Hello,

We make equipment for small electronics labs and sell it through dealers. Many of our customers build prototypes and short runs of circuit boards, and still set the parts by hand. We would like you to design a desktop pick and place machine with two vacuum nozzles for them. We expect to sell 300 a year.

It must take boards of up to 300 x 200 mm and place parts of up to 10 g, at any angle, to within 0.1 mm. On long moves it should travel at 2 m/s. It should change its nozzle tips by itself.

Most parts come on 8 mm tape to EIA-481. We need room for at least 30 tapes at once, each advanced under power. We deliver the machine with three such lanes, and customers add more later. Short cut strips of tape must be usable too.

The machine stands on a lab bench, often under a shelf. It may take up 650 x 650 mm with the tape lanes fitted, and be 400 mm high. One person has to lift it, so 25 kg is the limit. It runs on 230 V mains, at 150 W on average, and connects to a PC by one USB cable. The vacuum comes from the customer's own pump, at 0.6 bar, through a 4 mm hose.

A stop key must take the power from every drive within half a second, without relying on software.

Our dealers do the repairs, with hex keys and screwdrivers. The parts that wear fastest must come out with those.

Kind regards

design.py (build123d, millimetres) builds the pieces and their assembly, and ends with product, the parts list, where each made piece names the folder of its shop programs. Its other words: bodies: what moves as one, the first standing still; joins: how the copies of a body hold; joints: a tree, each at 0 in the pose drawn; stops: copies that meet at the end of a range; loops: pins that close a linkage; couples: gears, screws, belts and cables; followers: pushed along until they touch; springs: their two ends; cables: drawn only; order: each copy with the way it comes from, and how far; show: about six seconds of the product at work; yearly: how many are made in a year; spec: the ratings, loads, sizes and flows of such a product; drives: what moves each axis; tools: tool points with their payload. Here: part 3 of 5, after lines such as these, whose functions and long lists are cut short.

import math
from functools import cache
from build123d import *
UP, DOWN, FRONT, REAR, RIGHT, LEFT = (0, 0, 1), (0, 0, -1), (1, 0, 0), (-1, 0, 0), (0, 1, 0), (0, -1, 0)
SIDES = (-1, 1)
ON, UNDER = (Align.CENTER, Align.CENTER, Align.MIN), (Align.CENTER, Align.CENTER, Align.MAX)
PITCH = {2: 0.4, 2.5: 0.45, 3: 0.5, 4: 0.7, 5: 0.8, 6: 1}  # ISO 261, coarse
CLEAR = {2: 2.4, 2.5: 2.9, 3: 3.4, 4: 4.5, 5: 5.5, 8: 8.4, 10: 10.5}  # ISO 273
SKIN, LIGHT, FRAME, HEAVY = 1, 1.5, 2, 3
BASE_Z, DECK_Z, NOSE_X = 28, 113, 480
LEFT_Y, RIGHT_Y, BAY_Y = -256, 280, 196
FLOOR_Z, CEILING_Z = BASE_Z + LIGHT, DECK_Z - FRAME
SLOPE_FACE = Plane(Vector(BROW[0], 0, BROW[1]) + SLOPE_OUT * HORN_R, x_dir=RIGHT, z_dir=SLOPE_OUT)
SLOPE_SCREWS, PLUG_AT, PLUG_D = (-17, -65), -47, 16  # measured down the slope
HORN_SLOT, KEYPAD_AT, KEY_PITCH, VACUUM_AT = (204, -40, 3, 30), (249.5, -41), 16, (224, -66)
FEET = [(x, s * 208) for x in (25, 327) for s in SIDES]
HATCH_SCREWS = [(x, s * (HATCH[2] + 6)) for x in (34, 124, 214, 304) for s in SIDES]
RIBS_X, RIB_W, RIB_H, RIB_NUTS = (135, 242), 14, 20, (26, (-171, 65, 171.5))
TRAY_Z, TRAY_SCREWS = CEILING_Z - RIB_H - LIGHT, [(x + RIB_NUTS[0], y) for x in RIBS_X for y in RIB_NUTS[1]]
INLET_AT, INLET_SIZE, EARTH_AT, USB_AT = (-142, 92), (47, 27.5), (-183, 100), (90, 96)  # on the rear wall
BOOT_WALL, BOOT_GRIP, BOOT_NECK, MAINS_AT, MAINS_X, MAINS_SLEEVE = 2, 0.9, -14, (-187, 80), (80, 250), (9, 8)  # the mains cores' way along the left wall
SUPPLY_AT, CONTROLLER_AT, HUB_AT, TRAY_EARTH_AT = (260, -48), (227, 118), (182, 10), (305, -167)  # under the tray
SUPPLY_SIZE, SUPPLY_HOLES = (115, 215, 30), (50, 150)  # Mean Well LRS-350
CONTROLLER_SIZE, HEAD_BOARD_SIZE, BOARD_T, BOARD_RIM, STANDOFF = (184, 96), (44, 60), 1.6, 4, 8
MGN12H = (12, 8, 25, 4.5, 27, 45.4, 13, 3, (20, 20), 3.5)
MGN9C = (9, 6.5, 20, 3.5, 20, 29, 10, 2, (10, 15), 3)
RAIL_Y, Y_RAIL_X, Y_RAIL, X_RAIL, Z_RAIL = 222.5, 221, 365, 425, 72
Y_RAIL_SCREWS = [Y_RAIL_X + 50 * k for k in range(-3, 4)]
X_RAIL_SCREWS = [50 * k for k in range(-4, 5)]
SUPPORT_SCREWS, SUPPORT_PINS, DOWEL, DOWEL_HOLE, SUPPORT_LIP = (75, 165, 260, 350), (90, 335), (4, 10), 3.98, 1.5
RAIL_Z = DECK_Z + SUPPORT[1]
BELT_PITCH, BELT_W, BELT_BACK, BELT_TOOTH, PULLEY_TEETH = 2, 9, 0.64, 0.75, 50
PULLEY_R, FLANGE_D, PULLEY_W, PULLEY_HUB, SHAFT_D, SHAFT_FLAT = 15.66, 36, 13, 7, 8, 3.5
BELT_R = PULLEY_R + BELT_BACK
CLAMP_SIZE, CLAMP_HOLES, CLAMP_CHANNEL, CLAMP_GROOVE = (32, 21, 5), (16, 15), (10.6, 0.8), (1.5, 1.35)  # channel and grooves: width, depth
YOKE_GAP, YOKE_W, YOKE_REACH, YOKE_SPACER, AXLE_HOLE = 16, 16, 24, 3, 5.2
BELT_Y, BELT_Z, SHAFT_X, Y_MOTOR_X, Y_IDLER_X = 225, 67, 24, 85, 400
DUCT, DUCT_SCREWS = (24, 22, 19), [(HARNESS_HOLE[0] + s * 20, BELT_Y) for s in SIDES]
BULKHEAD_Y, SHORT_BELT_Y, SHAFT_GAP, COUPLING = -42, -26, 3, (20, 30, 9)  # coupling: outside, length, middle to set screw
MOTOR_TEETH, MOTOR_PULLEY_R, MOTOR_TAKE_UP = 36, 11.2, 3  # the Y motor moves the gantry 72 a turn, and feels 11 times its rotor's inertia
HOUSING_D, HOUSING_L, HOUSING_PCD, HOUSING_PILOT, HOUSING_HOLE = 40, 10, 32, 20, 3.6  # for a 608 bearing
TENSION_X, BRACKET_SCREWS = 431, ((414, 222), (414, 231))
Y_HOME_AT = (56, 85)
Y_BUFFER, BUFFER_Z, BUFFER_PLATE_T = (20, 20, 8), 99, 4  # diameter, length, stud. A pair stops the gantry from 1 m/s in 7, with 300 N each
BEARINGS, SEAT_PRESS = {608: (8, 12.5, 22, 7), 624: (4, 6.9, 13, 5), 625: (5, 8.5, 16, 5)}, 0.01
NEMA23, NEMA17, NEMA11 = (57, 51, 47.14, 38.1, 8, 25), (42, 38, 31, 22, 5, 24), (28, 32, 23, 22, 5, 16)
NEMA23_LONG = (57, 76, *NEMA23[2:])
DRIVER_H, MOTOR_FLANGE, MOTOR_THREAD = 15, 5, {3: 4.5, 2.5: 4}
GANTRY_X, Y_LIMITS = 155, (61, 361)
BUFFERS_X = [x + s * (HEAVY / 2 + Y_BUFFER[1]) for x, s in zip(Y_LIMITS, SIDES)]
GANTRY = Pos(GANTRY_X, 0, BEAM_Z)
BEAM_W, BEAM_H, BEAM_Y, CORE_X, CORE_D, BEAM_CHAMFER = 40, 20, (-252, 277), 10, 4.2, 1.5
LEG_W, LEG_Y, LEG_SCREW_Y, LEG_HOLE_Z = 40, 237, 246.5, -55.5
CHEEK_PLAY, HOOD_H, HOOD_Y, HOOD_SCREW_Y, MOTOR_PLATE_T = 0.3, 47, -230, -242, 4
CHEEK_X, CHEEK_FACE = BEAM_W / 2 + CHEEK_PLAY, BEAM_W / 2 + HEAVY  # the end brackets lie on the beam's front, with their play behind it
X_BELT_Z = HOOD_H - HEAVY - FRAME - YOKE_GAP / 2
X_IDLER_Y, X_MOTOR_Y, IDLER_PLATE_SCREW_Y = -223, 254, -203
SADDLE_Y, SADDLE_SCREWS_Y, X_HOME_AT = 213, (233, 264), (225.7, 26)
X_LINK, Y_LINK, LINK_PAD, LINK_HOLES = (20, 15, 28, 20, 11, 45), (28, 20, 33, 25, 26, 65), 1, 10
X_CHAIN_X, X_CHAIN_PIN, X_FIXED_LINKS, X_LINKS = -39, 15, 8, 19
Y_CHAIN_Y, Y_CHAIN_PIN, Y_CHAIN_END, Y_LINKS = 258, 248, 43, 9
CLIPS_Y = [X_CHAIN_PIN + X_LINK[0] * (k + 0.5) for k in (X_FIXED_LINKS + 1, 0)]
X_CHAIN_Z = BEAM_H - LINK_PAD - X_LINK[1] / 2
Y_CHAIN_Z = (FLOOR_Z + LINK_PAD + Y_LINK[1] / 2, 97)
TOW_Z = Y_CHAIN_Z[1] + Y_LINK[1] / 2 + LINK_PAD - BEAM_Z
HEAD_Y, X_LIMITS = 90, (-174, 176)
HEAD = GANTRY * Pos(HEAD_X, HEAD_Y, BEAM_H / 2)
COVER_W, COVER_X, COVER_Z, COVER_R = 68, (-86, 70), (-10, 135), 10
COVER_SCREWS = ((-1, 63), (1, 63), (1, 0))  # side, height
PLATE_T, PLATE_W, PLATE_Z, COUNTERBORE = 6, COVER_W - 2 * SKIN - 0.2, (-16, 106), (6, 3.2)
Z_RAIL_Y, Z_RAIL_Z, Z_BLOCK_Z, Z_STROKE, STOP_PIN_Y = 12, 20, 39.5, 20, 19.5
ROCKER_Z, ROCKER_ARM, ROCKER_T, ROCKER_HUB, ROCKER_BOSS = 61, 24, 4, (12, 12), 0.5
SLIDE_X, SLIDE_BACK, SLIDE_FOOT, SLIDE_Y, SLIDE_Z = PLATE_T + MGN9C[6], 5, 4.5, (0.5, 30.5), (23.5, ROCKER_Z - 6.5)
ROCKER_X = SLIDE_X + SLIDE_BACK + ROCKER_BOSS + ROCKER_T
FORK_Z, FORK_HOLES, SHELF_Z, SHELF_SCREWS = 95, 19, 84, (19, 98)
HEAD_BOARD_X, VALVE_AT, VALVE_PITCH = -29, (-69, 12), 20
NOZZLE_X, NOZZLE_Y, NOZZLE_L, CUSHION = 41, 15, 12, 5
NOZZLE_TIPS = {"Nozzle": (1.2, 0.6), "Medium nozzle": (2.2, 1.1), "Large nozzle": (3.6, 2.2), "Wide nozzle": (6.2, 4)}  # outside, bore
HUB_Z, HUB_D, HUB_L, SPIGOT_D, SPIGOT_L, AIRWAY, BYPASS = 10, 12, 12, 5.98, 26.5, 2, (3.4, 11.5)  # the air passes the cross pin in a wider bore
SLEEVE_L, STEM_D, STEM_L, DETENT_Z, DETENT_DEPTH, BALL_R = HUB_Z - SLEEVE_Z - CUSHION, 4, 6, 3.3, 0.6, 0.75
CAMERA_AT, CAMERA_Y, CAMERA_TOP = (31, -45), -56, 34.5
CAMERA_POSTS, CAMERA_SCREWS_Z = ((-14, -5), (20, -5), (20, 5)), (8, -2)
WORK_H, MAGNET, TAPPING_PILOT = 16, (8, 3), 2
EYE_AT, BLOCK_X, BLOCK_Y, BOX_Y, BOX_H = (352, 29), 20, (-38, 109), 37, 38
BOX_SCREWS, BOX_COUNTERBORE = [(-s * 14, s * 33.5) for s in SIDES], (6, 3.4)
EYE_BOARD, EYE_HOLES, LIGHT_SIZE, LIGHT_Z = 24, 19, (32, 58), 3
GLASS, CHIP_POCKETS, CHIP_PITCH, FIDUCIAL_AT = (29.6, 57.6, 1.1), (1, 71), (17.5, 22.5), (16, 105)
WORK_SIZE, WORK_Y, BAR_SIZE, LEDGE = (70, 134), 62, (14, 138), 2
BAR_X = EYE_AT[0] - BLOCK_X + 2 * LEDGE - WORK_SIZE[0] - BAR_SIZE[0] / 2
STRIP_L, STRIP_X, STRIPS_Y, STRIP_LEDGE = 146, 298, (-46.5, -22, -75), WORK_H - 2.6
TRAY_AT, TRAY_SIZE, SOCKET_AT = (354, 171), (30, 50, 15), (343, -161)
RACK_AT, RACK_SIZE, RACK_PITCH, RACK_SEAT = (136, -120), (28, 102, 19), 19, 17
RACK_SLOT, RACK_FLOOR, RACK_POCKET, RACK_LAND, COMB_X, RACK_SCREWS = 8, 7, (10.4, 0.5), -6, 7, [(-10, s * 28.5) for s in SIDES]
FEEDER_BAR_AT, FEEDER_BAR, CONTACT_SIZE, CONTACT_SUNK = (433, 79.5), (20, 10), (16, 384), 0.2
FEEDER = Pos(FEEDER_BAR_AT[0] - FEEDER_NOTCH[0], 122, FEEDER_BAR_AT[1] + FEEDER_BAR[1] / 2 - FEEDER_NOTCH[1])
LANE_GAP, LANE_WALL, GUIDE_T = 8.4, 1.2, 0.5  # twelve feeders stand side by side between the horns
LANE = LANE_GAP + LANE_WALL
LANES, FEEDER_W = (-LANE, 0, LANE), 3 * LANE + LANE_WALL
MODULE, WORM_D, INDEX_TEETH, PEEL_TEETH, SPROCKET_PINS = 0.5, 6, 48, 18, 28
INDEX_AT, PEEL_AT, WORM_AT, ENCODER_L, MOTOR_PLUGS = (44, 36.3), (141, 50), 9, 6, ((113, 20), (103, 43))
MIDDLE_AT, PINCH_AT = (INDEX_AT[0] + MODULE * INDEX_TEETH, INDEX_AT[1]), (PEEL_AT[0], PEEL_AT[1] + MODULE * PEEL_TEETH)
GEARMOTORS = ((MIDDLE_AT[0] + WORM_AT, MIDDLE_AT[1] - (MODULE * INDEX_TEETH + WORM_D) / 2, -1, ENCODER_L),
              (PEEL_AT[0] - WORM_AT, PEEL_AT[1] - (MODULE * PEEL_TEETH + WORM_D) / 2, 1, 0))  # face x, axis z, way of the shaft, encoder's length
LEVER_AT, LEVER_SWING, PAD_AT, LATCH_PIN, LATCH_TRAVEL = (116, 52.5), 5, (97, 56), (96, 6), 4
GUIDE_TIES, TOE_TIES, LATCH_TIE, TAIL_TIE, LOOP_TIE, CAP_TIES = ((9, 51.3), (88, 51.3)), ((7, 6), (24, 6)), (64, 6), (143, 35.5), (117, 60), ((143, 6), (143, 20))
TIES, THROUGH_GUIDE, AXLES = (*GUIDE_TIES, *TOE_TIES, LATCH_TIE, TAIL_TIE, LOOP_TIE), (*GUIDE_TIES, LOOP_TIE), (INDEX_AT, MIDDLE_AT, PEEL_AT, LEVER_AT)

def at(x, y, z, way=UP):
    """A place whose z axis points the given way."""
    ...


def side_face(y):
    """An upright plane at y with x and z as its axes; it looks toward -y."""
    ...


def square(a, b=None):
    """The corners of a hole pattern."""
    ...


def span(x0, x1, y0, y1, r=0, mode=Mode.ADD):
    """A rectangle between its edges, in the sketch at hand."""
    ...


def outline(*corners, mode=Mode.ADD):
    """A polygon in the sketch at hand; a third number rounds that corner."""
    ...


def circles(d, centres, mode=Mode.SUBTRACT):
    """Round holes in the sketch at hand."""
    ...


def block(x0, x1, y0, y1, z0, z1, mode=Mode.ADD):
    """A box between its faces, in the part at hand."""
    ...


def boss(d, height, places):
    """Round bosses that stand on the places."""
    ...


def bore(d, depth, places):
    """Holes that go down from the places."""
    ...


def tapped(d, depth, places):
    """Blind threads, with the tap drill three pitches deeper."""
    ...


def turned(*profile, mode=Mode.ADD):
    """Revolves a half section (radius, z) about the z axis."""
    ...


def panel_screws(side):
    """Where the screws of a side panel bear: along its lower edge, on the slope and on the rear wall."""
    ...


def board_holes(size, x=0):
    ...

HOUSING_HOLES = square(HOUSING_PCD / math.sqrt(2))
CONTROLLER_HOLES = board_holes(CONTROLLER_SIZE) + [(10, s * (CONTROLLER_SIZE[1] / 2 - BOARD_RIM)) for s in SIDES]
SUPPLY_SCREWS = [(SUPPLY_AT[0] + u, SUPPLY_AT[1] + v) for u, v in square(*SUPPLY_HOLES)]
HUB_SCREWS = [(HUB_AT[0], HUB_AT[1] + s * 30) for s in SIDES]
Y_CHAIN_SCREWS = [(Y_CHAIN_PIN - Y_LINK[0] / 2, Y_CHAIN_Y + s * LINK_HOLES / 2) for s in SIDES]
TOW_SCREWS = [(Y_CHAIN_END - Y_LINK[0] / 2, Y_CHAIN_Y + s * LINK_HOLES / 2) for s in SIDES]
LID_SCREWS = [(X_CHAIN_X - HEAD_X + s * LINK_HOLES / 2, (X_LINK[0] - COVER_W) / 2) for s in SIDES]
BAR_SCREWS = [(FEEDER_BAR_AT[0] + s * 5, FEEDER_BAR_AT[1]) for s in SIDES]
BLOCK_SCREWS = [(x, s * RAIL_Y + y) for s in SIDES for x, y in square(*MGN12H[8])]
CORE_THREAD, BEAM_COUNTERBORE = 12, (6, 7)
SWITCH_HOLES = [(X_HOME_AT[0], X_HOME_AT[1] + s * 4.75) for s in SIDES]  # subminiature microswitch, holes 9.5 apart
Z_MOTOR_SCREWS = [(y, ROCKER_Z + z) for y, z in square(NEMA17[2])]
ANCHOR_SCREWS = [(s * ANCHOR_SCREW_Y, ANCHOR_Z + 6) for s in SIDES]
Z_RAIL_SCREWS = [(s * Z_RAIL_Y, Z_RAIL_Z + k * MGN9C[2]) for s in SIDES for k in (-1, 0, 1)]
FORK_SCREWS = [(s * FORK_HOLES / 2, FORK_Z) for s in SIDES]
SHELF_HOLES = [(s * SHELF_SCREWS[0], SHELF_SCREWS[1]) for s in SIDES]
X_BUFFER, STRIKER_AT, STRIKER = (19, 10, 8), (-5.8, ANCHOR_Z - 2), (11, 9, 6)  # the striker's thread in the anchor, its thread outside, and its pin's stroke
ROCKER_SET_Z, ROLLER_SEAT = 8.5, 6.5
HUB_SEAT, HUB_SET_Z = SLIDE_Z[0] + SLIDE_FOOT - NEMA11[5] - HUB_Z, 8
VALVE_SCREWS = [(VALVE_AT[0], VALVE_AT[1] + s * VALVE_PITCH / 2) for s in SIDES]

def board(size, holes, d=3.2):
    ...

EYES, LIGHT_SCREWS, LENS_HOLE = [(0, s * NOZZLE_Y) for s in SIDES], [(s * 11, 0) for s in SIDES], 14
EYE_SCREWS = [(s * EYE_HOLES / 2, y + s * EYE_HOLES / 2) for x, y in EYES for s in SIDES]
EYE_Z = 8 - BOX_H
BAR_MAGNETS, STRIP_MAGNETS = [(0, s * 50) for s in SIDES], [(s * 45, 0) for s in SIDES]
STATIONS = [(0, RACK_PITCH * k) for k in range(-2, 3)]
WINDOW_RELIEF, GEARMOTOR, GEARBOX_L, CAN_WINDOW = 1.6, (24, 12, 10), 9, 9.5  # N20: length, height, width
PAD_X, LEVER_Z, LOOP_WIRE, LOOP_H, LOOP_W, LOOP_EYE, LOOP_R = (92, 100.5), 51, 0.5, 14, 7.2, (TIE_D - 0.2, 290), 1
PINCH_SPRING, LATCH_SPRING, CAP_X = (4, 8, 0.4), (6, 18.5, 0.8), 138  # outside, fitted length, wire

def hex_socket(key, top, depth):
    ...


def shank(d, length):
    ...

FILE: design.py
def motor_shaft(kind, flat):
    """With a flat toward +x between two heights."""
    face, length, bolts, pilot, d, reach = kind
    with BuildPart() as shaft:
        turned((0, 2 - length), (d / 2, 2 - length), (d / 2, reach - 0.4), (d / 2 - 0.4, reach), (0, reach))
        block(d / 2 - 0.5, d, -d, d, *flat, Mode.SUBTRACT)
        if kind == NEMA11:
            bore(2.5, length + reach, [(0, 0, reach)])
    return shaft.part


SWIVEL_H = 10


def small_motor(kind, screw):
    """NEMA 17, or NEMA 11 with a vacuum swivel on its back. The shaft points to +z."""
    face, length, bolts, pilot, d, reach = kind
    with BuildPart() as case:
        for top, height, corner in ((0, 7, face / 20), (-7, length - 14, face / 7), (7 - length, 7, face / 20)):
            with BuildSketch(Plane.XY.offset(top)) as section:
                Rectangle(face, face)
                chamfer(section.vertices(), corner)
            extrude(amount=-height)
        boss(pilot, 2, [(0, 0, 0)])
        tapped(screw, MOTOR_THREAD[screw], [(x, y, 0) for x, y in square(bolts)])
        bore(d + 0.06, length + 0.2, [(0, 0, 2)])
        if kind == NEMA11:
            boss(14, SWIVEL_H, [at(0, 0, -length, DOWN)])
            bore(2.5, SWIVEL_H + 3, [at(0, 0, -length - SWIVEL_H, DOWN)])
            bore(5, 5.5, [at(0, 0, -length - SWIVEL_H, DOWN)])
            block(face / 2, face / 2 + 4, -6, 6, 1 - length, 7 - length)  # socket, JST PH
        else:
            block(-8, 8, -face / 2 - 4, -face / 2, 1 - length, 7 - length)  # socket, JST PH
    return case.part


@cache
def chain_link(kind, end=False):
    """Pins at the origin, eyes one pitch along +x; the chain bends toward +z. An end link has a pad with brass inserts on each bar;
    the comb to which its cables are tied is left off"""
    pitch, height, width, inner, bar, swing = kind
    r, cheek = height / 2, (width - inner) / 4
    back = (r + 0.2) * math.sin(math.radians(swing - 8))
    with BuildPart() as link:
        for s in SIDES:
            with BuildSketch(side_face(s * inner / 2)):
                outline((0, -r), (pitch - 1, -r), (pitch - back, 0), (pitch - back, r), (0, r))
                Circle(r)
                circles(height + 0.4, [(pitch, 0)])
            extrude(amount=-s * (cheek - 0.05))
            with BuildSketch(side_face(s * width / 2)):
                outline((1, -r), (pitch, -r), (pitch, r), (back, r), (back, 0))
                circles(height, [(pitch, 0)], Mode.ADD)
                circles(height + 0.4, [(0, 0)])
                circles(5.1, [(pitch, 0)])
            extrude(amount=s * (cheek - 0.05))
            block(r + 0.3, pitch - r - 0.3, s * inner / 2, s * width / 2, -r, r)
            boss(5, 2 * cheek - 0.4, [at(0, s * inner / 2, 0, (0, s, 0))])
        for s, length in ((-1, bar), (1, pitch - 2 * back - 1)):
            block((pitch - length) / 2, (pitch + length) / 2, 0.1 - inner / 2, inner / 2 - 0.1, s * (r - 2), s * r)
            block((pitch - length) / 2, pitch - r - 0.3, -inner / 2, inner / 2, s * (r - 2), s * r)
            if end:
                block(pitch / 2 - 4, pitch / 2 + 4, -9, 9, s * r, s * (r + LINK_PAD))
        if end:
            bore(3, height + 2 * LINK_PAD, [(pitch / 2, s * LINK_HOLES / 2, r + LINK_PAD) for s in SIDES])
    return link.part


def make_nozzle(name="Nozzle"):
    """z = 0 is the collar that stops on the sleeve. At 0.6 bar and 1 g sideways the four tips carry 0.4, 1.3, 5 and 17 g; the widest takes the rated 10 g."""
    stem, root, (tip, mouth) = STEM_D / 2 - 0.01, STEM_D / 2 - DETENT_DEPTH, (d / 2 for d in NOZZLE_TIPS[name])
    with BuildPart() as nozzle:
        turned((mouth, -NOZZLE_L), (tip, -NOZZLE_L), (max(tip, 1.7), -5), (5, -5), (5, -4), (2, -4), (2, -1), (3, -1), (3, 0), (stem, 0), (stem, DETENT_Z - 2 * DETENT_DEPTH),
               (root, DETENT_Z - DETENT_DEPTH), (root, DETENT_Z), (stem, DETENT_Z + stem - root), (stem, STEM_L - 0.6), (stem - 0.6, STEM_L), (0.8, STEM_L), (0.8, -5), (mouth, -9))
    return nozzle.part


def make_ball_plunger():
    """The ball's tip is at the origin."""
    with BuildPart() as plunger:
        boss(2.5, 3.5, [(0, 0, 0.6)])
        with Locations((0, 0, BALL_R)):
            Sphere(BALL_R)
        hex_socket(1.3, 4.1, 1.2)
    return plunger.part


def make_hose_fitting():
    """Push-in, M5 to 4 mm hose."""
    with BuildPart() as fitting:
        turned((1.2, -4), (2.5, -4), (2.5, 0), (4.5, 0), (4.5, 12), (3, 12), (3, 13.5), (4.5, 13.5), (4.5, 15), (2, 15), (2, 4), (1.2, 4))
    return fitting.part


def make_vacuum_inlet():
    """A bulkhead union for 4 mm hose, M10 x 1; the pump stands outside the machine."""
    with BuildPart() as union:
        turned((2, -14), (5, -14), (5, 0), (6, 0), (6, 1.2), (4.5, 2), (2, 2))
    return union.part


VALVE_PORT_Z = 28


def make_valve_pair():
    """Two coils under one manifold: inlet in the middle, an outlet each side, and a filter on each vent."""
    ports = [at(12, k * VALVE_PITCH / 2, VALVE_PORT_Z, FRONT) for k in (-1, 0, 1)]
    with BuildPart() as valves:
        with BuildSketch():
            with GridLocations(0, VALVE_PITCH, 1, 2):
                RectangleRounded(20, 16, 2)
        extrude(amount=VALVE_PORT_Z - 5)
        block(-12, 12, -18.5, 18.5, VALVE_PORT_Z - 5, VALVE_PORT_Z + 5)
        boss(8, 3, ports)
        boss(9, 3, [(0, s * VALVE_PITCH / 2, VALVE_PORT_Z + 5) for s in SIDES])
        bore(4, 10, [p * Pos(0, 0, 3) for p in ports])
        bore(3, 6, [at(0, s * VALVE_PITCH / 2, 0, DOWN) for s in SIDES])
    return valves.part


def make_optical_fork():
    """Its 5 mm slot takes the rocker's vane."""
    slot = ROCKER_X - ROCKER_T / 2 - PLATE_T
    with BuildPart() as fork:
        with BuildSketch(Plane.YZ):
            SlotCenterToCenter(FORK_HOLES, 7)
            circles(CLEAR[3], [(s * FORK_HOLES / 2, 0) for s in SIDES])
        extrude(amount=3)
        block(0, slot + 6, -3.2, 3.2, -11, 3.5)
        for s in SIDES:
            block(slot + s * 2.5, slot + s * 6, -3.2, 3.2, -20, -11)
    return fork.part


def lens(length):
    """An M12 x 0.5 lens in its holder, standing on z = 0."""
    return [(0, 0), (8, 0), (8, length - 14), (6, length - 14), (6, length - 8), (7, length - 8), (7, length), (5, length), (3, length - 1.5), (0, length - 1.5)]


def make_down_camera():
    """It hangs by three posts, whose tops are z = 0; a ribbed ring focuses the lens."""
    with BuildPart() as camera:
        turned(*[(r, -8 - z) for r, z in lens(25)])
        block(-18, 24, -8, 8, -8, -6.4)
        boss(18, 3, [(0, 0, -22)])
        with Locations((0, 0, -29)), PolarLocations(7, 16):
            Box(0.8, 1.2, 6)  # ribs of the focusing ring
        boss(4, 6.4, [(x, y, -6.4) for x, y in CAMERA_POSTS])
        block(-18, -12, -1, 7, -6.4, -2)  # socket
        bore(2, 6, [(x, y, 0) for x, y in CAMERA_POSTS])
    return camera.part


def make_up_camera():
    with BuildPart() as camera:
        turned(*lens(29.5))
        Box(EYE_BOARD, EYE_BOARD, BOARD_T, align=ON)
        block(-EYE_BOARD / 2, -8.5, -4, 4, BOARD_T, 6)  # socket
        bore(2.4, BOARD_T, [(s * EYE_HOLES / 2, s * EYE_HOLES / 2, BOARD_T) for s in SIDES])
    return camera.part


def make_cover_glass():
    with BuildPart() as glass:
        with BuildSketch():
            RectangleRounded(*GLASS[:2], 3)
        extrude(amount=GLASS[2])
    return glass.part


def make_home_switch():
    """Omron SS-5GL. It lies on x = 0, with its lever toward -y, and trips 8.8 from its holes, which is 1.1 before the buffer meets."""
    with BuildPart() as switch:
        with BuildSketch(Plane.YZ):
            span(-7.3, 2.9, -9.9, 9.9, 0.6)
            circles(CLEAR[2], [(0, s * 4.75) for s in SIDES])
        extrude(amount=6.4)
        for z in (-8, 0, 8):
            block(1.8, 4.6, 2.9, 6.4, z - 0.25, z + 0.25)
    return switch.part

def make_switch_lever():
    with BuildPart() as lever:
        with BuildSketch(Plane.YZ.offset(1.4)):
            outline((-7.3, -7), (-7.9, -7), (-12, 7), (-11.7, 7), (-7.65, -6.7), (-7.3, -6.7))
        extrude(amount=3.6)
    return lever.part


def make_home_striker():
    """Its sprung pin trips the switch, and gives way while the buffer is squeezed. The patch on its thread keeps it as set."""
    inside, outside, stroke = STRIKER
    with BuildPart() as plunger:
        turned(*shank(5, inside), (2.5, outside), (1.2, outside), (1.2, outside + stroke), (0, outside + stroke))
    return plunger.part


def make_y_buffer():
    """A rubber cylinder on a stud M6."""
    d, length, stud = Y_BUFFER
    with BuildPart() as buffer:
        turned(*shank(6, stud), (d / 2, 0), (d / 2, length), (0, length))
        fillet(buffer.edges().sort_by(Axis.Z)[-1], 2)
    return buffer.part


def make_proximity_switch():
    """M8 x 1; it senses at z = 0."""
    with BuildPart() as sensor:
        turned((0, 0), (3.6, 0), (4, -0.4), (4, -26), (2.5, -26), (2.5, -30), (0, -30))
    return sensor.part


def make_power_supply():
    """The covered terminal strip lies at the -y end."""
    width, length, height = SUPPLY_SIZE
    with BuildPart() as supply:
        Box(width, length, height, align=ON)
        block(2 - width / 2, width / 2, -length / 2, 16 - length / 2, 6, height, Mode.SUBTRACT)
        block(-45, 45, 1 - length / 2, 15 - length / 2, 6, 20)
        bore(6, 3, [(9.5 * k, 8 - length / 2, 20) for k in range(-4, 5)])
        with BuildSketch(Plane.XY.offset(height)):
            with Locations((0, 8)), GridLocations(50, 14, 2, 12):
                Rectangle(40, 5)
        extrude(amount=-1, mode=Mode.SUBTRACT)
        tapped(4, 3, [at(x, y, 0, DOWN) for x, y in square(*SUPPLY_HOLES)])
    return supply.part


HUB_PORTS = (-27, -9, 9, 27)


def make_usb_hub():
    with BuildPart() as hub:
        with BuildSketch():
            RectangleRounded(30, 80, 3)
        extrude(amount=22)
        for y in HUB_PORTS:
            block(-2.5, 2.5, y - 6.3, y + 6.3, 21, 22, Mode.SUBTRACT)
        bore(3, 6, [at(x - HUB_AT[0], y - HUB_AT[1], 0, DOWN) for x, y in HUB_SCREWS])
    return hub.part


def make_mains_inlet():
    """C14 inlet with switch and fuse drawer; the panel's outer face is x = 0."""
    w, h = (side / 2 for side in INLET_SIZE)
    with BuildPart() as inlet:
        block(-2, 0, -w - 1.5, w + 1.5, -h - 1.5, h + 1.5)
        block(0, 26, -w, w, -h, h)
        with BuildSketch(Plane.YZ.offset(-2)):
            outline((-21, -8), (3, -8), (3, 3), (-2, 8), (-16, 8), (-21, 3))
        extrude(amount=16, mode=Mode.SUBTRACT)
        for y, z in ((-16, -2), (-9, 2), (-2, -2)):
            block(1, 14, y - 1, y + 1, z - 2, z + 2)
        block(-4, -2, 11, 21, -7, 7)
        with BuildSketch():
            outline((FRAME, -w - 0.6), (FRAME + 6, -w), (FRAME + 6, w), (FRAME, w + 0.6))  # barbs
            span(0, 14, 0.5 - w, w - 0.5, mode=Mode.SUBTRACT)
        extrude(amount=4, both=True)
    return inlet.part


def make_inlet_boot():
    """Stretched by a twentieth over the inlet's body; it covers the terminals, and the cores leave by its neck."""
    w, h = (side / 2 - BOOT_GRIP for side in INLET_SIZE)
    with BuildPart() as boot:
        block(15, 38, -w - BOOT_WALL, w + BOOT_WALL, -h - BOOT_WALL, h + BOOT_WALL)
        block(15, 36.8, -w, w, -h, h, Mode.SUBTRACT)
        boss(MAINS_SLEEVE[1] + 2.4, 6, [at(38, BOOT_NECK, 0, FRONT)])
        bore(MAINS_SLEEVE[1], 8, [at(44, BOOT_NECK, 0, FRONT)])
    return boot.part


def make_cable_clip():
    """Its eye lies along x, and its pad toward -y."""
    wall = -BAY_Y - MAINS_AT[0]
    with BuildPart() as clip:
        with BuildSketch(Plane.YZ):
            Circle(MAINS_SLEEVE[0] / 2 + 1.2)
            span(wall, 0, -2, 2)
            circles(MAINS_SLEEVE[0] - 0.06, [(0, 0)])
        extrude(amount=4, both=True)
        block(-9, 9, wall, wall + 1.5, -9, 9)
    return clip.part


def make_usb_socket():
    """USB-C feed-through, M16 x 1."""
    with BuildPart() as socket:
        turned((0, -16), (8, -16), (8, 0), (10, 0), (9.5, 2), (0, 2))
        block(-1.3, 1.3, -4.2, 4.2, -5, 2, Mode.SUBTRACT)
    return socket.part


LUG_T, WASHERS = 0.8, {3: (6, 3.2, 0.4), 4: (8, 4.3, 0.5)}  # DIN 6798 A: outside, hole, thickness


def make_earth_lug():
    with BuildPart() as lug:
        with BuildSketch():
            Circle(4)
            span(-2, 2, -12, 0)
            circles(4.3, [(0, 0)])
        extrude(amount=LUG_T)
        block(-2, 2, -12, -6, 0, 3.5)
    return lug.part


def make_grommet(hole):
    r, half = hole / 2, FRAME / 2
    with BuildPart() as grommet:
        turned((r - 1.2, -2.5), (r + 2, -2.5), (r + 2, -half), (r, -half), (r, half), (r + 2, half), (r + 2, 2.5), (r - 1.2, 2.5))
    return grommet.part


def make_hole_plug():
    r = PLUG_D / 2
    with BuildPart() as plug:
        turned((0, 1.2), (r - 2, 1), (r + 1.5, 0.4), (r + 1.5, 0), (r, 0), (r, -FRAME), (r + 0.4, -FRAME - 0.2), (r - 0.5, -5), (r - 1.2, -5), (r - 1.2, 0), (0, 0))
    return plug.part


def make_keypad():
    with BuildPart() as pad:
        with BuildSketch():
            RectangleRounded(20, 55, 2)
        extrude(amount=0.6)
    return pad.part


def make_key():
    with BuildPart() as key:
        turned((0, 0.6), (6.5, 0.6), (5.8, 1.2), (0, 1.3))
    return key.part


def make_tray_socket():
    """The magnetic supply point of the optional lit tray."""
    with BuildPart() as socket:
        turned((0, -8), (6, -8), (6, 0), (7.5, 0), (7.5, 1), (5, 1), (5, 0.4), (2, 0.4), (2, 1), (0, 1))
    return socket.part


def make_work_board():
    return board(WORK_SIZE, [])


# ---------------------------------------------------------------- cable chains

def chain_pins(pitch, turns):
    """Place and heading of each pin of a chain that turns so much at each."""
    u, v, heading, pins = 0, 0, 0, []
    for turn in turns:
        heading += turn
        pins.append((u, v, heading))
        u, v = u + pitch * math.cos(math.radians(heading)), v + pitch * math.sin(math.radians(heading))
    return pins


def chain_turns(pitch, links, camber, u, v):
    """The turn at each pin of a chain that runs straight, rolls over, and arches by camber degrees to its last pin at u, v."""
    def turns(start, end):
        return [sum(angle * max(0, min(k + 1, b) - max(k, a)) / (b - a) for a, b, angle in ((start, end, 180 - camber), (end, links + 1, camber))) for k in range(links + 1)]

    middle, half = (links + 1 + u / pitch) / 2, v / pitch / 2
    for _ in range(200):
        reach, rise, heading = chain_pins(pitch, turns(middle - half, middle + half))[-1]
        middle, half = middle + (u - reach) / pitch / 4, half + (v - rise) / pitch / 3
    return turns(middle - half, middle + half)


def x_chain(travel=0):
    return chain_turns(X_LINK[0], X_LINKS, 30, X_CHAIN_PIN - HEAD_Y + COVER_W / 2 - travel, BEAM_H / 2 + ENTRY_Z - X_CHAIN_Z)


def y_chain(travel=0):
    return chain_turns(Y_LINK[0], Y_LINKS, 0, GANTRY_X + Y_CHAIN_END + travel - Y_CHAIN_PIN, Y_CHAIN_Z[1] - Y_CHAIN_Z[0])


# ---------------------------------------------------------------- places

def seat(x, y, z, along, way):
    """A place whose x axis lies along one direction and whose z axis points the given way."""
    return Plane((x, y, z), x_dir=along, z_dir=way).location


def under_tray(spot):
    return seat(*spot, TRAY_Z, REAR, DOWN)


def across_channel(x, side):
    """A place on the buffers' axis whose x points outward and whose y points up."""
    return seat(x, side * BELT_Y, BUFFER_Z, (0, side, 0), (side, 0, 0))


ENTRY_Z = COVER_Z[1] - SKIN - LINK_PAD - X_LINK[1] / 2
X_CHAIN_START, Y_CHAIN_START = GANTRY * seat(X_CHAIN_X, X_CHAIN_PIN, X_CHAIN_Z, LEFT, UP), Pos(Y_CHAIN_PIN, Y_CHAIN_Y, Y_CHAIN_Z[0])
X_CHAIN = [X_CHAIN_START * Pos(u, 0, v) * Rot(0, -a, 0) for u, v, a in chain_pins(X_LINK[0], x_chain())]
Y_CHAIN = [Y_CHAIN_START * Pos(u, 0, v) * Rot(0, -a, 0) for u, v, a in chain_pins(Y_LINK[0], y_chain())]
X_TAIL = [X_CHAIN_START * Pos(k * X_LINK[0], 0) for k in range(-X_FIXED_LINKS - 2, 0)]
Y_TAIL = Y_CHAIN_START * Pos(-Y_LINK[0], 0)

Y_MOTOR, X_MOTOR = seat(Y_MOTOR_X, BULKHEAD_Y, BELT_Z, DOWN, RIGHT), GANTRY * seat(0, X_MOTOR_Y, HOOD_H, (-1, -1, 0), DOWN)
Z_MOTOR, ROCKER = HEAD * seat(0, 0, ROCKER_Z, UP, FRONT), HEAD * seat(ROCKER_X, 0, ROCKER_Z, LEFT, REAR)
ROLLERS = [ROCKER * Pos(-s * ROCKER_ARM, 0, ROCKER_T + ROCKER_BOSS) for s in SIDES]
SPINDLES = [HEAD * Pos(NOZZLE_X, s * NOZZLE_Y) for s in SIDES]
NOZZLE_MOTORS = [p * seat(0, 0, SLIDE_Z[0] + SLIDE_FOOT, FRONT, DOWN) for p in SPINDLES]
FITTING_Z = SLIDE_Z[0] + SLIDE_FOOT + NEMA11[1] + SWIVEL_H
PULLEYS = [*[seat(SHAFT_X, s * BELT_Y, BELT_Z, REAR, (0, s, 0)) for s in SIDES], seat(SHAFT_X, SHORT_BELT_Y, BELT_Z, REAR, RIGHT), X_MOTOR * seat(0, 0, HOOD_H - X_BELT_Z, FRONT, DOWN)]
MOTOR_PULLEY = Y_MOTOR * Pos(0, 0, SHORT_BELT_Y - BULKHEAD_Y)
DRIVERS = [p * Pos(0, 0, -kind[1] - DRIVER_H) for p, kind in ((Y_MOTOR, NEMA23_LONG), (X_MOTOR, NEMA23))]
Y_BUFFERS = [at(x, s * BELT_Y, BUFFER_Z, way) for s in SIDES for x, way in zip(BUFFERS_X, (FRONT, REAR))]
HOUSINGS = [seat(SHAFT_X, s * (BAY_Y + FRAME), BELT_Z, FRONT, (0, s, 0)) for s in SIDES] + [seat(SHAFT_X, BULKHEAD_Y, BELT_Z, FRONT, LEFT)]
SHAFTS, END_BRACKETS = [seat(SHAFT_X, 0, BELT_Z, REAR, (0, s, 0)) for s in SIDES], GANTRY * Pos(-CHEEK_PLAY, 0)
IDLERS = [*[seat(Y_IDLER_X, s * BELT_Y, BELT_Z, FRONT, (0, -s, 0)) for s in SIDES], GANTRY * seat(0, X_IDLER_Y, X_BELT_Z, LEFT, UP)]
CLAMPS = [*[seat(GANTRY_X, s * BELT_Y, BELT_Z + BELT_R, FRONT, DOWN) for s in SIDES], GANTRY * seat(BELT_R, HEAD_Y, X_BELT_Z, RIGHT, REAR)]
EYE, EYE_BOX, RACK = Pos(*EYE_AT, DECK_Z), Pos(*EYE_AT, CEILING_Z), Pos(*RACK_AT, DECK_Z)
PARKED = [RACK * Pos(x, y, RACK_SEAT + 5) for x, y in STATIONS]
BOARD_BAR, TRAY, STRIPS = Pos(BAR_X, WORK_Y, DECK_Z), Pos(*TRAY_AT, DECK_Z), [Pos(STRIP_X, y, DECK_Z) for y in STRIPS_Y]
MAGNETS = [*[BOARD_BAR * Pos(*c) for c in BAR_MAGNETS], *[p * Pos(*c) for p in STRIPS for c in STRIP_MAGNETS], TRAY]
CONTROLLER, HEAD_BOARD = under_tray(CONTROLLER_AT) * Pos(0, 0, STANDOFF - LIGHT), HEAD * Pos(HEAD_BOARD_X, 0, SHELF_Z + STANDOFF)
CONTACT_STRIP = Pos(FEEDER_BAR_AT[0], 0, FEEDER_BAR_AT[1] + FEEDER_BAR[1] / 2 - CONTACT_SUNK - BOARD_T)
KEYPAD, VACUUM_INLET = (SLOPE_FACE.location * Pos(*p) for p in (KEYPAD_AT, VACUUM_AT))
X_HOME, Y_HOME = GANTRY * Pos(CHEEK_FACE, *X_HOME_AT), at(Y_HOME_AT[0], BELT_Y - 14, Y_HOME_AT[1], RIGHT)
INDEX_WHEELS = [FEEDER * seat(x, y, z, FRONT, LEFT) * Rot(0, 0, k * 180 / INDEX_TEETH) for k, (x, z) in enumerate((INDEX_AT, MIDDLE_AT)) for y in LANES]
PEEL_GEARS = [FEEDER * seat(x, y, z, FRONT, LEFT) * Rot(0, 0, k * 180 / PEEL_TEETH) for k, (x, z) in enumerate((PEEL_AT, PINCH_AT)) for y in LANES]
IN_LANES, LATCH_SEAT = [FEEDER * Pos(0, y) for y in LANES], FEEDER * at(CAP_X, 0, LATCH_TIE[1], REAR)
PINCH_SEATS, PIVOTS = [p * at(PAD_AT[0], 0, LEVER_Z, DOWN) for p in IN_LANES], [p * Pos(LEVER_AT[0], 0, LEVER_AT[1]) for p in IN_LANES]
WORMS = [FEEDER * seat(x, k * GEARMOTOR[2], z, UP, (way, 0, 0)) for x, z, way, _ in GEARMOTORS for k in (-1, 0, 1)]
PLATES = [FEEDER * side_face(LANE_WALL - FEEDER_W / 2 + k * LANE).location for k in range(4)]

EARTH_LUGS = [seat(FRAME, *EARTH_AT, RIGHT, FRONT), under_tray(TRAY_EARTH_AT) * Rot(0, 0, 90)]  # each on bare metal
LEG_NUTS = [GANTRY * seat(x * CORE_X, s * LEG_SCREW_Y, 0, FRONT, DOWN) for s in SIDES for x in SIDES]
PLATE_NUTS = [GANTRY * Pos(x * CORE_X, IDLER_PLATE_SCREW_Y, BEAM_H) for x in SIDES]
CLIP_NUTS = [GANTRY * Pos(-CORE_X, y, BEAM_H) for y in CLIPS_Y]
FRONT_NUTS = [GANTRY * seat(BEAM_W / 2, y, BEAM_H / 2, UP, FRONT) for y in (HOOD_SCREW_Y, *SADDLE_SCREWS_Y)]
RAIL_NUTS = [GANTRY * seat(BEAM_W / 2, y, BEAM_H / 2, UP, FRONT) for y in X_RAIL_SCREWS]


def above(places, height):
    return [p * Pos(0, 0, height) for p in places]


def on_head(x, holes, way=FRONT):
    return [HEAD * at(x, y, z, way) for y, z in holes]


def on_clamps(clamps):
    return [p * Pos(x, y, CLAMP_SIZE[2]) for p in clamps for x, y in square(*CLAMP_HOLES)]


def on_pulleys(pulleys):
    return [p * at(SHAFT_FLAT + 5, 0, -(PULLEY_W + PULLEY_HUB) / 2, FRONT) for p in pulleys]


def on_feeder(side, ties):
    return [FEEDER * at(x, side * (FEEDER_W / 2 + GUIDE_T * ((x, z) in THROUGH_GUIDE)), z, (0, side, 0)) for x, z in ties]


def behind(places, depth):
    return [p * at(0, 0, -depth, DOWN) for p in places]


# Clinch nuts: the thread, the copy that they are pressed into, and where they stand
CLINCHED = [
    (4, "Floor-1", [Pos(x, y, FLOOR_Z) for x, y in FEET]),
    (3, "Floor-1", [Pos(x, y, FLOOR_Z) for x, y in HATCH_SCREWS]),
    (3, "Deck-1", behind([RACK * Pos(x, y) for x, y in RACK_SCREWS], FRAME)),
    *[(3, f"Deck rib-{n}", [Pos(x + RIB_NUTS[0], y, TRAY_Z + 2 * LIGHT) for y in RIB_NUTS[1]]) for n, x in enumerate(RIBS_X, 1)],
    *[(3, owner, behind([p * Pos(x, y) for x, y in HOUSING_HOLES], FRAME)) for owner, p in zip(("Inner wall-1", "Inner wall-2", "Y motor bracket-1"), HOUSINGS)],
    (3, "Harness duct-1", [Pos(x, y, FLOOR_Z + SKIN) for x, y in DUCT_SCREWS]),
    *[(3, f"{hand} idler bracket-1", behind([Pos(x, s * y, CEILING_Z) for x, y in BRACKET_SCREWS], FRAME)) for s, hand in zip(SIDES, ("Left", "Right"))],
    *[(3, f"{hand} panel-1", behind(row, FRAME + LIGHT)) for s, hand in zip(SIDES, ("Left", "Right")) for row in panel_screws(s)[1:]],
    *[(4, f"Idler yoke-{n}", [p * at(YOKE_REACH, 0, 0, REAR)]) for n, p in enumerate(IDLERS, 1)],
    *[(5, f"Idler yoke-{n}", behind([p], YOKE_GAP / 2 + FRAME)) for n, p in enumerate(IDLERS, 1)],
]

# Toothed washers lock their screws, and earth the side panels and the bottom cover through the paint
SUPPLY_WASHERS, PANEL_WASHERS = [Pos(x, y, TRAY_Z + LIGHT) for x, y in SUPPLY_SCREWS], [p for s in SIDES for p in panel_screws(s)[0]]
COVER_WASHERS = [at(x, y, BASE_Z - LIGHT, DOWN) for x, y in HATCH_SCREWS]
SLIDE_WASHERS = [on_head(SLIDE_X + SLIDE_BACK, [(s * Z_RAIL_Y + y, Z_BLOCK_Z + z) for z, y in square(*MGN9C[8])]) for s in SIDES]

# What is screwed: the screw, the body that carries it, and where each head bears. On drives, gantry and head they go in with medium thread locker
FIXINGS = {
    "feet": ("Cap screw M4x12", "frame", [at(x, y, BASE_Z - 7, DOWN) for x, y in FEET]),
    "supports": ("Cap screw M5x10", "frame", [at(x, s * RAIL_Y, CEILING_Z, DOWN) for s in SIDES for x in SUPPORT_SCREWS]),
    "Y rails": ("Cap screw M3x8", "frame", [Pos(x, s * RAIL_Y, RAIL_Z + MGN12H[1] - MGN12H[3]) for s in SIDES for x in Y_RAIL_SCREWS]),
    "housings": ("Cap screw M3x16", "frame", [p * Pos(x, y, HOUSING_L) for p in HOUSINGS for x, y in HOUSING_HOLES]),
    "coupling": ("Set screw M4x5", "cross shaft", [p * at(SHAFT_FLAT + 5, 0, COUPLING[2], FRONT) for p in SHAFTS]),
    "shaft pulleys": ("Set screw M4x5", "cross shaft", on_pulleys(PULLEYS[:3])),
    "Y motor": ("Button screw M4x8", "frame", [Y_MOTOR * Pos(x, y, FRAME) for x, y in square(NEMA23[2])]),
    "Y pulley": ("Set screw M4x5", "Y rotor", on_pulleys([MOTOR_PULLEY])),
    **{f"axle {k + 1}": ("Cap screw M5x25", "frame", above([IDLERS[k]], YOKE_GAP / 2 + 2 * FRAME)) for k in (0, 1)},
    "idler brackets": ("Button screw M3x6", "frame", [Pos(x, s * y, DECK_Z) for s in SIDES for x, y in BRACKET_SCREWS]),
    "Y tension": ("Cap screw M4x12", "frame", [at(TENSION_X + FRAME, s * BELT_Y, BELT_Z, FRONT) for s in SIDES]),
    "feeder bar": ("Cap screw M3x8", "frame", [at(x, s * (BAY_Y + FRAME), z, (0, s, 0)) for s in SIDES for x, z in BAR_SCREWS]),
    "supply": ("Pan screw M4x5", "frame", above(SUPPLY_WASHERS, WASHERS[4][2])),
    "hub": ("Button screw M3x6", "frame", [Pos(x, y, TRAY_Z + LIGHT) for x, y in HUB_SCREWS]),
    "controller": ("Pan screw M3x6", "frame", [CONTROLLER * Pos(x, y, BOARD_T) for x, y in CONTROLLER_HOLES]),
    "tray": ("Pan screw M3x6", "frame", [at(x, y, TRAY_Z, DOWN) for x, y in TRAY_SCREWS]),
    "duct": ("Pan screw M3x5", "frame", [at(x, y, BASE_Z, DOWN) for x, y in DUCT_SCREWS]),
    "bottom cover": ("Pan screw M3x6", "frame", above(COVER_WASHERS, WASHERS[3][2])),
    "panels": ("Pan screw M3x5", "frame", above(PANEL_WASHERS, WASHERS[3][2])),
    "panel tabs": ("Button screw M3x6", "frame", [p for s in SIDES for row in panel_screws(s)[1:] for p in row]),
    "Y chain foot": ("Button screw M3x5", "frame", [at(x, y, BASE_Z, DOWN) for x, y in Y_CHAIN_SCREWS]),
    "rack": ("Button screw M3x25", "frame", [RACK * Pos(x, y, RACK_SIZE[2] + LIGHT) for x, y in RACK_SCREWS]),
    "up cameras": ("Tapping screw 2.2x6.5", "frame", [EYE_BOX * Pos(x, y, EYE_Z + BOARD_T) for x, y in EYE_SCREWS]),
    "light board": ("Tapping screw 2.2x6.5", "frame", [EYE * at(x, y, LIGHT_Z, DOWN) for x, y in LIGHT_SCREWS]),
    "camera block": ("Tapping screw 2.9x22", "frame", [EYE * Pos(x, y, WORK_H - BOX_COUNTERBORE[1]) for x, y in BOX_SCREWS]),
    "feeder left": ("Wafer screw M2x25", "frame", on_feeder(-1, TIES)),
    "feeder right": ("Wafer screw M2x4", "frame", on_feeder(1, TIES)),
    "feeder cap": ("Wafer tapping screw 2x8", "frame", on_feeder(-1, CAP_TIES) + on_feeder(1, CAP_TIES)),
    **{f"pad {n}": ("Wafer tapping screw 2x8", f"pinch lever {n}", [p * Pos(PAD_AT[0], 0, PAD_AT[1])]) for n, p in enumerate(IN_LANES, 1)},
    "X rail": ("Pan screw M3x8", "gantry", above(RAIL_NUTS, MGN12H[1] - MGN12H[3])),
    "beam": ("Cap screw M3x16", "gantry", [GANTRY * Pos(x, y, BEAM_H - BEAM_COUNTERBORE[1]) for x, y in BLOCK_SCREWS]),
    "legs": ("Button screw M4x8", "gantry", above(LEG_NUTS, HEAVY)),
    "Y clamps": ("Button screw M3x8", "gantry", on_clamps(CLAMPS[:2])),
    "idler plate": ("Button screw M4x8", "gantry", above(PLATE_NUTS, HEAVY)),
    "beam ends": ("Cap screw M5x12", "gantry", [GANTRY * at(x * CORE_X, y + s * HEAVY, BEAM_H / 2, (0, s, 0)) for s, y in zip(SIDES, BEAM_Y) for x in SIDES]),
    "beam front": ("Button screw M4x8", "gantry", above(FRONT_NUTS, HEAVY)),
    "axle 3": ("Cap screw M5x25", "gantry", [GANTRY * Pos(0, X_IDLER_Y, HOOD_H)]),
    "X tension": ("Cap screw M4x12", "gantry", [GANTRY * at(0, BEAM_Y[0] - HEAVY, X_BELT_Z, LEFT)]),
    "X motor": ("Cap screw M4x10", "gantry", [X_MOTOR * at(x, y, -MOTOR_FLANGE, DOWN) for x, y in square(NEMA23[2])]),
    "X pulley": ("Set screw M4x5", "X rotor", on_pulleys(PULLEYS[3:])),
    "X home": ("Pan screw M2x10", "gantry", [GANTRY * at(CHEEK_FACE + 6.4, y, z, FRONT) for y, z in SWITCH_HOLES]),
    "clips": ("Button screw M4x8", "gantry", above(CLIP_NUTS, HEAVY)),
    "X chain": ("Button screw M3x6", "gantry", [GANTRY * Pos(X_CHAIN_X + s * LINK_HOLES / 2, y, BEAM_H + HEAVY) for y in CLIPS_Y for s in SIDES]),
    "tow bracket": ("Button screw M3x5", "gantry", [GANTRY * at(s * CORE_X, LEG_Y + HEAVY + LIGHT, LEG_HOLE_Z, RIGHT) for s in SIDES]),
    "Y chain end": ("Button screw M3x5", "gantry", [GANTRY * Pos(x, y, TOW_Z + LIGHT) for x, y in TOW_SCREWS]),
    "head plate": ("Cap screw M3x6", "head", on_head(PLATE_T - COUNTERBORE[1], square(*MGN12H[8]))),
    "Z motor": ("Cap screw M3x6", "head", on_head(PLATE_T - COUNTERBORE[1], Z_MOTOR_SCREWS)),
    "anchor": ("Cap screw M3x10", "head", on_head(PLATE_T - COUNTERBORE[1], ANCHOR_SCREWS)),
    "X clamp": ("Cap screw M3x10", "head", on_clamps(CLAMPS[2:])),
    "Z rails": ("Cap screw M3x8", "head", on_head(PLATE_T + MGN9C[1] - MGN9C[3], Z_RAIL_SCREWS)),
    "fork": ("Cap screw M3x8", "head", on_head(PLATE_T + 3, FORK_SCREWS)),
    "shelf": ("Cap screw M3x6", "head", on_head(-LIGHT, SHELF_HOLES, REAR)),
    "valves": ("Button screw M3x6", "head", [HEAD * at(x, y, SHELF_Z, DOWN) for x, y in VALVE_SCREWS]),
    "head board": ("Pan screw M3x6", "head", [HEAD_BOARD * Pos(x, y, BOARD_T) for x, y in board_holes(HEAD_BOARD_SIZE)]),
    "camera bracket": ("Button screw M3x8", "head", [HEAD * at(PLATE_T / 2, -PLATE_W / 2 - FRAME, z, LEFT) for z in CAMERA_SCREWS_Z]),
    "down camera": ("Pan screw M2x6", "head", [HEAD * Pos(*CAMERA_AT) * Pos(x, y, CAMERA_TOP) for x, y in CAMERA_POSTS]),
    "head cover": ("Pan screw M3x6", "head", [HEAD * at(PLATE_T / 2, s * COVER_W / 2, z, (0, s, 0)) for s, z in COVER_SCREWS]),
    "X chain end": ("Pan screw M3x4", "head", [HEAD * Pos(x, y, COVER_Z[1]) for x, y in LID_SCREWS]),
    "rocker": ("Set screw M3x4", "rocker", [ROCKER * at(0, ROCKER_HUB[0] / 2, ROCKER_SET_Z, RIGHT)]),
    "rollers": ("Button screw M4x10", "rocker", above(ROLLERS, BEARINGS[624][3])),
    **{f"slide {n}": ("Cap screw M3x8", f"slide {n}", above(places, WASHERS[3][2])) for n, places in enumerate(SLIDE_WASHERS, 1)},
    **{f"nozzle motor {n}": ("Cap screw M2.5x8", f"slide {n}", [p * Pos(x, y, SLIDE_FOOT) for x, y in square(NEMA11[2])]) for n, p in enumerate(NOZZLE_MOTORS, 1)},
    **{f"holder hub {n}": ("Set screw M3x4", f"spindle {n}", [p * at(HUB_D / 2, 0, HUB_Z + HUB_SET_Z, FRONT)]) for n, p in enumerate(SPINDLES, 1)},
}


def screws(piece, shape):
    """All copies of a screw, in the order of FIXINGS."""
    return [place * shape for name, body, places in FIXINGS.values() if name == piece for place in places]


def clinched(d):
    """Owner and place of each clinch nut of a size."""
    return [(owner, place) for size, owner, places in CLINCHED if size == d for place in places]


# ---------------------------------------------------------------- bill of pieces

BLACK, WHITE = "#1c1d20 paint", "#e4e9ee paint"
STEEL, STAINLESS, SPRING_STRIP, BRASS, ACETAL = "steel DC01", "stainless steel 304", "stainless spring steel 301", "brass C360", "acetal (POM)"
ALLOY, SECTION, SHEET_ALLOY, RUBBER = "aluminium 6061-T6", "aluminium 6063-T6", "aluminium 5052-H32", "rubber NR"
STANDARDS = {"Cap": "ISO4762", "Button": "ISO7380", "Pan": "ISO7045", "Set": "ISO4026", "Tapping": "TAPPING"}


def made(material, finish, *names):
    return {name: {"folder": name.lower().replace(" ", "_"), "material": material, "finish": finish} for name in names}


def bought(what, material, finish, grams, threads=()):
    return {"bought": what, "material": material, "finish": finish, "grams": grams, "threads": list(threads)}


def thread(d, start, end, male=False, pitch=None):
    return {"male": male, "d": d, "pitch": pitch or PITCH[d], "from": start, "to": end}


def holes(d, centres, z0, z1):
    return [thread(d, (x, y, z0), (x, y, z1)) for x, y in centres]


def block_holes(kind):
    return holes(3, square(*kind[8]), kind[6], kind[6] - kind[9])


def anchor_holes(kind):
    centres = [(kind[0] / 2, s * LINK_HOLES / 2) for s in SIDES]
    return [hole for s in SIDES for hole in holes(3, centres, s * (kind[1] / 2 + LINK_PAD), s * (kind[1] / 2 - 2))]


MAIN_MOTOR, LONG_MOTOR = (f"closed-loop stepper motor NEMA 23, {rating}, with magnetic encoder and driver" for rating in ("1.1 N m, 48 V 4 A", "2 N m, 48 V 5 A"))
LIFT_MOTOR, TURN_MOTOR = "stepper motor NEMA 17, 0.4 N m, 1 A", "hollow-shaft stepper motor NEMA 11, 0.06 N m, 0.6 A, with vacuum swivel"
PEEL_MOTOR, KEYS, HOME_SWITCH = "gear motor N20, 24 V 0.05 A, 30:1, with worm of module 0.5", "membrane keypad, 3 keys", "lever microswitch SS-5GL"
INDEX_MOTOR = f"{PEEL_MOTOR} and Hall encoder, 7 pulses a turn"  # 360 pulses move the tape 4 mm
X_CHAIN_KIND, Y_CHAIN_KIND = "cable chain 10 x 20, pitch 20, open", "cable chain 16 x 25, pitch 28, closed"

PIECES = {
    **made(STEEL, BLACK, "Deck", "Floor", "Sill", "Rear wall", "Inner wall", "Apron", "Deck rib", "Left horn", "Right horn", "Bottom cover", "Buffer plate"),
    **made(STEEL, WHITE, "Left panel", "Right panel", "Leg", "Leg gusset", "Rack comb", "Idler housing", "Idler plate", "Motor saddle", "Motor plate", "Chain clip", "Camera bracket"),
    **made(STEEL, "zinc steel", "Idler yoke", "Left idler bracket", "Right idler bracket", "Y motor bracket", "Tow bracket", "Electrics tray", "Harness duct"),
    **made(SECTION, "#1c1d20 anodised aluminium", "Rail support", "Beam"),
    **made(ALLOY, "aluminium", "Bearing housing", "Idler wheel", "Rocker", "Belt clamp"),
    **made(SECTION, "aluminium", "Feeder bar"),
    **made(ALLOY, "#1c1d20 anodised aluminium", "Head plate", "Belt anchor", "Left slide", "Right slide"),
    **made(SHEET_ALLOY, WHITE, "Head cover", "Head lid"),
    **made(SHEET_ALLOY, "aluminium", "Head shelf"),
    **made("hardened shaft steel", "steel", "Cross shaft"),
    **made(BRASS, "brass", "Shaft spacer", "Idler spacer", "Holder hub", "Lane spacer", "Lane nut", "Index wheel", "Peel gear", "Pinch gear"),
    **made("stainless steel 303", "stainless steel", "Holder sleeve", "Lane axle"),
    **made(STAINLESS, "stainless steel", "Tape guide", "Sprocket", "Lift spring", "Cushion spring", "Pinch spring", "Latch spring"),

    "Film loop": made(STAINLESS, "stainless steel", "Film loop")["Film loop"] | {"flexible": True},
    **made(SPRING_STRIP, "stainless steel", "Tape leaf"),
    **made("PETG", "#9a9ca3 plastic", "Camera block"),
    **made("PETG", "black plastic", "Camera box"),
    **made("PETG", "#c8362a plastic", "Board bar"),
    **made("PETG", "white plastic", "Strip holder", "Wide strip holder", "Reject tray"),
    **made(ACETAL, "white plastic", "Nozzle rack"),
    **made(RUBBER, "black rubber", "X buffer"),
    **made("PA12", "#d9cf1a plastic", "Feeder cap", "Pinch lever"),
    **made("PA12", "black plastic", "Feeder latch", "Tape bed", "Tape roof"),
    **made("PA12", "#b9b6b0 plastic", "Tape chute"),
    **made("phenolic laminate", "black plastic", "Lane plate"),
    **made("FR4", "green", "Controller", "Head board"),
    **made("FR4", "white", "Light board"),
    **made("FR4", "black", "Contact strip", "Feeder board"),
    "Y rail": bought("linear guide MGN12H, 365 long", "steel", "steel", 240),
    "Y block": bought("linear guide MGN12H, 365 long", "steel", "steel", 54, block_holes(MGN12H)),
    "X rail": bought("linear guide MGN12H, 425 long", "steel", "steel", 276),
    "X block": bought("linear guide MGN12H, 425 long", "steel", "steel", 54, block_holes(MGN12H)),
    "Z rail": bought("linear guide MGN9C, 72 long", "steel", "steel", 27),
    "Z block": bought("linear guide MGN9C, 72 long", "steel", "steel", 16, block_holes(MGN9C)),
    "Main motor": bought(MAIN_MOTOR, "steel", BLACK, 760),
    "Main motor shaft": bought(MAIN_MOTOR, "steel", "steel", 30),
    "Y motor": bought(LONG_MOTOR, "steel", BLACK, 1130, holes(4, square(NEMA23[2]), 0, -MOTOR_FLANGE)),
    "Y motor shaft": bought(LONG_MOTOR, "steel", "steel", 40),
    "Y motor terminal": bought(LONG_MOTOR, "PA6", "#58b368 plastic", 5),
    "Motor terminal": bought(MAIN_MOTOR, "PA6", "#58b368 plastic", 5),
    "Z motor": bought(LIFT_MOTOR, "steel", BLACK, 270, holes(3, square(NEMA17[2]), 0, -MOTOR_THREAD[3])),
    "Z motor shaft": bought(LIFT_MOTOR, "steel", "steel", 9),
    "Nozzle motor": bought(TURN_MOTOR, "steel", BLACK, 105, holes(2.5, square(NEMA11[2]), 0, -MOTOR_THREAD[2.5]) + holes(5, [(0, 0)], -NEMA11[1] - SWIVEL_H, 5.5 - NEMA11[1] - SWIVEL_H)),
    "Nozzle motor shaft": bought(TURN_MOTOR, "steel", "steel", 5),
    "Index motor": bought(INDEX_MOTOR, "steel", "steel", 10),
    "Index worm": bought(INDEX_MOTOR, "steel", "steel", 2),
    "Peel motor": bought(PEEL_MOTOR, "steel", "steel", 9),
    "Peel worm": bought(PEEL_MOTOR, "steel", "steel", 2),
    "Coupling": bought("rigid shaft coupling 20 x 30, bore 8", "aluminium", "aluminium", 21, [thread(4, *[(d / 2, 0, s * COUPLING[2]) for d in (COUPLING[0], SHAFT_D)]) for s in SIDES]),
    **{name: bought(f"timing pulley GT2, {teeth} teeth, bore 8", "aluminium", "aluminium", grams, [thread(4, *[(r, 0, -(PULLEY_W + PULLEY_HUB) / 2) for r in (9, SHAFT_D / 2)])])
       for name, teeth, grams in (("Pulley", PULLEY_TEETH, 30), ("Motor pulley", MOTOR_TEETH, 18))},
    "Motor belt": bought("endless timing belt GT2, 9 wide, 208 long, glass cord", "rubber CR", "black rubber", 3),
    "Y belt": bought("timing belt GT2, 9 wide, cut 852 long, glass cord", "rubber CR", "#5b3622 rubber", 11),
    "X belt": bought("timing belt GT2, 9 wide, cut 1054 long, glass cord", "rubber CR", "#5b3622 rubber", 14),
    "X chain link": bought(X_CHAIN_KIND, "PA6", "#2b2d33 plastic", 4),
    "X chain anchor": bought(X_CHAIN_KIND, "PA6", "#2b2d33 plastic", 5, anchor_holes(X_LINK)),
    "Y chain link": bought(Y_CHAIN_KIND, "PA6", "#2b2d33 plastic", 8),
    "Y chain anchor": bought(Y_CHAIN_KIND, "PA6", "#2b2d33 plastic", 9, anchor_holes(Y_LINK)),
    **{f"{name} {part}": {"bought": f"BEARING {number}"} for name, number in (("Shaft bearing", 608), ("Idler bearing", 625), ("Roller", 624)) for part in ("outer", "inner")},
    **{name: bought(f"SMT nozzle, tip {tip} / {mouth}, stem 4", "steel", "blackened steel", 2) for name, (tip, mouth) in NOZZLE_TIPS.items()},
    "Ball plunger": bought("ball spring plunger M2.5 x 4", "stainless steel", "stainless steel", 0.1, [thread(2.5, (0, 0, 4.1), (0, 0, 0.6), True)]),
    "Holder seal": {"bought": "ORING 4x1"},
    "Hose fitting": bought("push-in fitting M5 for 4 mm hose", "brass", "chrome", 4, [thread(5, (0, 0, 0), (0, 0, -4), True)]),
    "Vacuum inlet": bought("bulkhead push-in union M10 x 1 for 4 mm hose", "brass", "#2f7fd0 plastic", 8, [thread(10, (0, 0, 0), (0, 0, -14), True, 1)]),
    "Union nut": bought("panel nut M10 x 1", "brass", "chrome", 1.5, [thread(10, (0, 0, 0), (0, 0, 3), pitch=1)]),
    "Valve pair": bought("two 3/2 solenoid valves 24 V 2.5 W on a manifold", "steel", "white plastic", 70, holes(3, [(0, s * VALVE_PITCH / 2) for s in SIDES], 0, 6)),
    "Optical fork": bought("slotted optical sensor 5 to 24 V, 5 mm slot", "PC", "black plastic", 4),
    "X home switch": bought(HOME_SWITCH, "PBT", "black plastic", 2),
    "X home lever": bought(HOME_SWITCH, "stainless steel", "stainless steel", 0.1),
    "Home striker": bought("spring plunger M5 x 20 with long pin, stroke 6, and nylon locking patch", "steel", "blackened steel", 3, [thread(5, (0, 0, STRIKER[1]), (0, 0, -STRIKER[0]), True)]),
    "Y buffer": bought("rubber buffer 20 x 20 with stud M6", "rubber", "black rubber", 12, [thread(6, (0, 0, 0), (0, 0, -Y_BUFFER[2]), True)]),
    "Y home sensor": bought("inductive proximity sensor M8 x 1, 24 V", "stainless steel", "stainless steel", 12, [thread(8, (0, 0, 0), (0, 0, -26), True, 1)]),
    "Down camera": bought("USB camera module 5 V 1 W, M12 lens, LED ring", "ABS", "black plastic", 18, holes(2, CAMERA_POSTS, 0, -6)),
    "Up camera": bought("USB camera module 5 V 0.7 W, M12 lens", "ABS", "black plastic", 12),
    "Cover glass": bought("cover glass 57.6 x 29.6 x 1.1, anti-reflection coated", "glass", "clear", 5),
    "Power supply": bought("power supply LRS-350-48, 230 V to 48 V 7.3 A", "aluminium", "aluminium", 760, holes(4, square(*SUPPLY_HOLES), 0, 3)),
    "USB hub": bought("USB hub 5 V, 4 ports, metal case", "aluminium", BLACK, 70, holes(3, [(x - HUB_AT[0], y - HUB_AT[1]) for x, y in HUB_SCREWS], 0, 6)),
    "Mains inlet": bought("IEC C14 inlet 230 V with switch and 4 A fuse, snap-in", "PA6", "black plastic", 30),
    "Inlet boot": bought("insulating boot for a C14 inlet module", "rubber", "black rubber", 8),
    "Mains sleeve": bought("insulating sleeve 8 x 0.5, 170 long", "PVC", "black plastic", 2),
    "Cable clip": bought("self-adhesive cable clip for 9 mm", "PA6", "white plastic", 1),
    "USB socket": bought("USB-C panel socket M16", "PA6", "black plastic", 12, [thread(16, (0, 0, 0), (0, 0, -16), True, 1)]),
    "Panel nut": bought("panel nut M16 x 1", "brass", "chrome", 3, [thread(16, (0, 0, 0), (0, 0, 3), pitch=1)]),
    "Keypad": bought(KEYS, "PET", "#7d8590 plastic", 1),
    "Stop key": bought(KEYS, "PET", "#d8242c plastic", 0.1),
    "Pause key": bought(KEYS, "PET", "#f0c419 plastic", 0.1),
    "Start key": bought(KEYS, "PET", "#7fd86a plastic", 0.1),
    "Tray socket": bought("magnetic power socket 24 V 1 A", "brass", "#b9776b plastic", 4),
    "Contact block": bought("spring-pin connector, 4 poles, 2 A, plungers 1 mm", "PA6", "black plastic", 1),
    "Earth lug": bought("ring terminal M4", "copper", "zinc steel", 1),
    "Foot": bought("rubber foot 30 x 28 with steel washer", "rubber", "black rubber", 20),
    "Grommet": bought("grommet for a 20 mm hole", "rubber", "black rubber", 1),
    "Small grommet": bought("grommet for an 8 mm hole", "rubber", "black rubber", 0.4),
    "Edge grommet": bought("self-adhesive grommet strip for 1 mm sheet, 55 long", "rubber", "black rubber", 0.4),
    "Hole plug": bought("snap-in hole plug 16", "PA6", "black plastic", 0.6),
    "Support cap": bought("end plug for section 20 x 48", "LDPE", "black plastic", 3),
    "Work board": {**bought("circuit board 134 x 70, the work", "FR4", "#27404f plastic", 26), "prop": True},
    **{f"Slot nut M{d}": bought(f"T-slot nut M{d} with spring ball, for slot 6", "steel", "zinc steel", 2, holes(d, [(0, 0)], -0.8, -5)) for d in (3, 4)},
    "Magnet": {"bought": "MAGNET 8x3"},
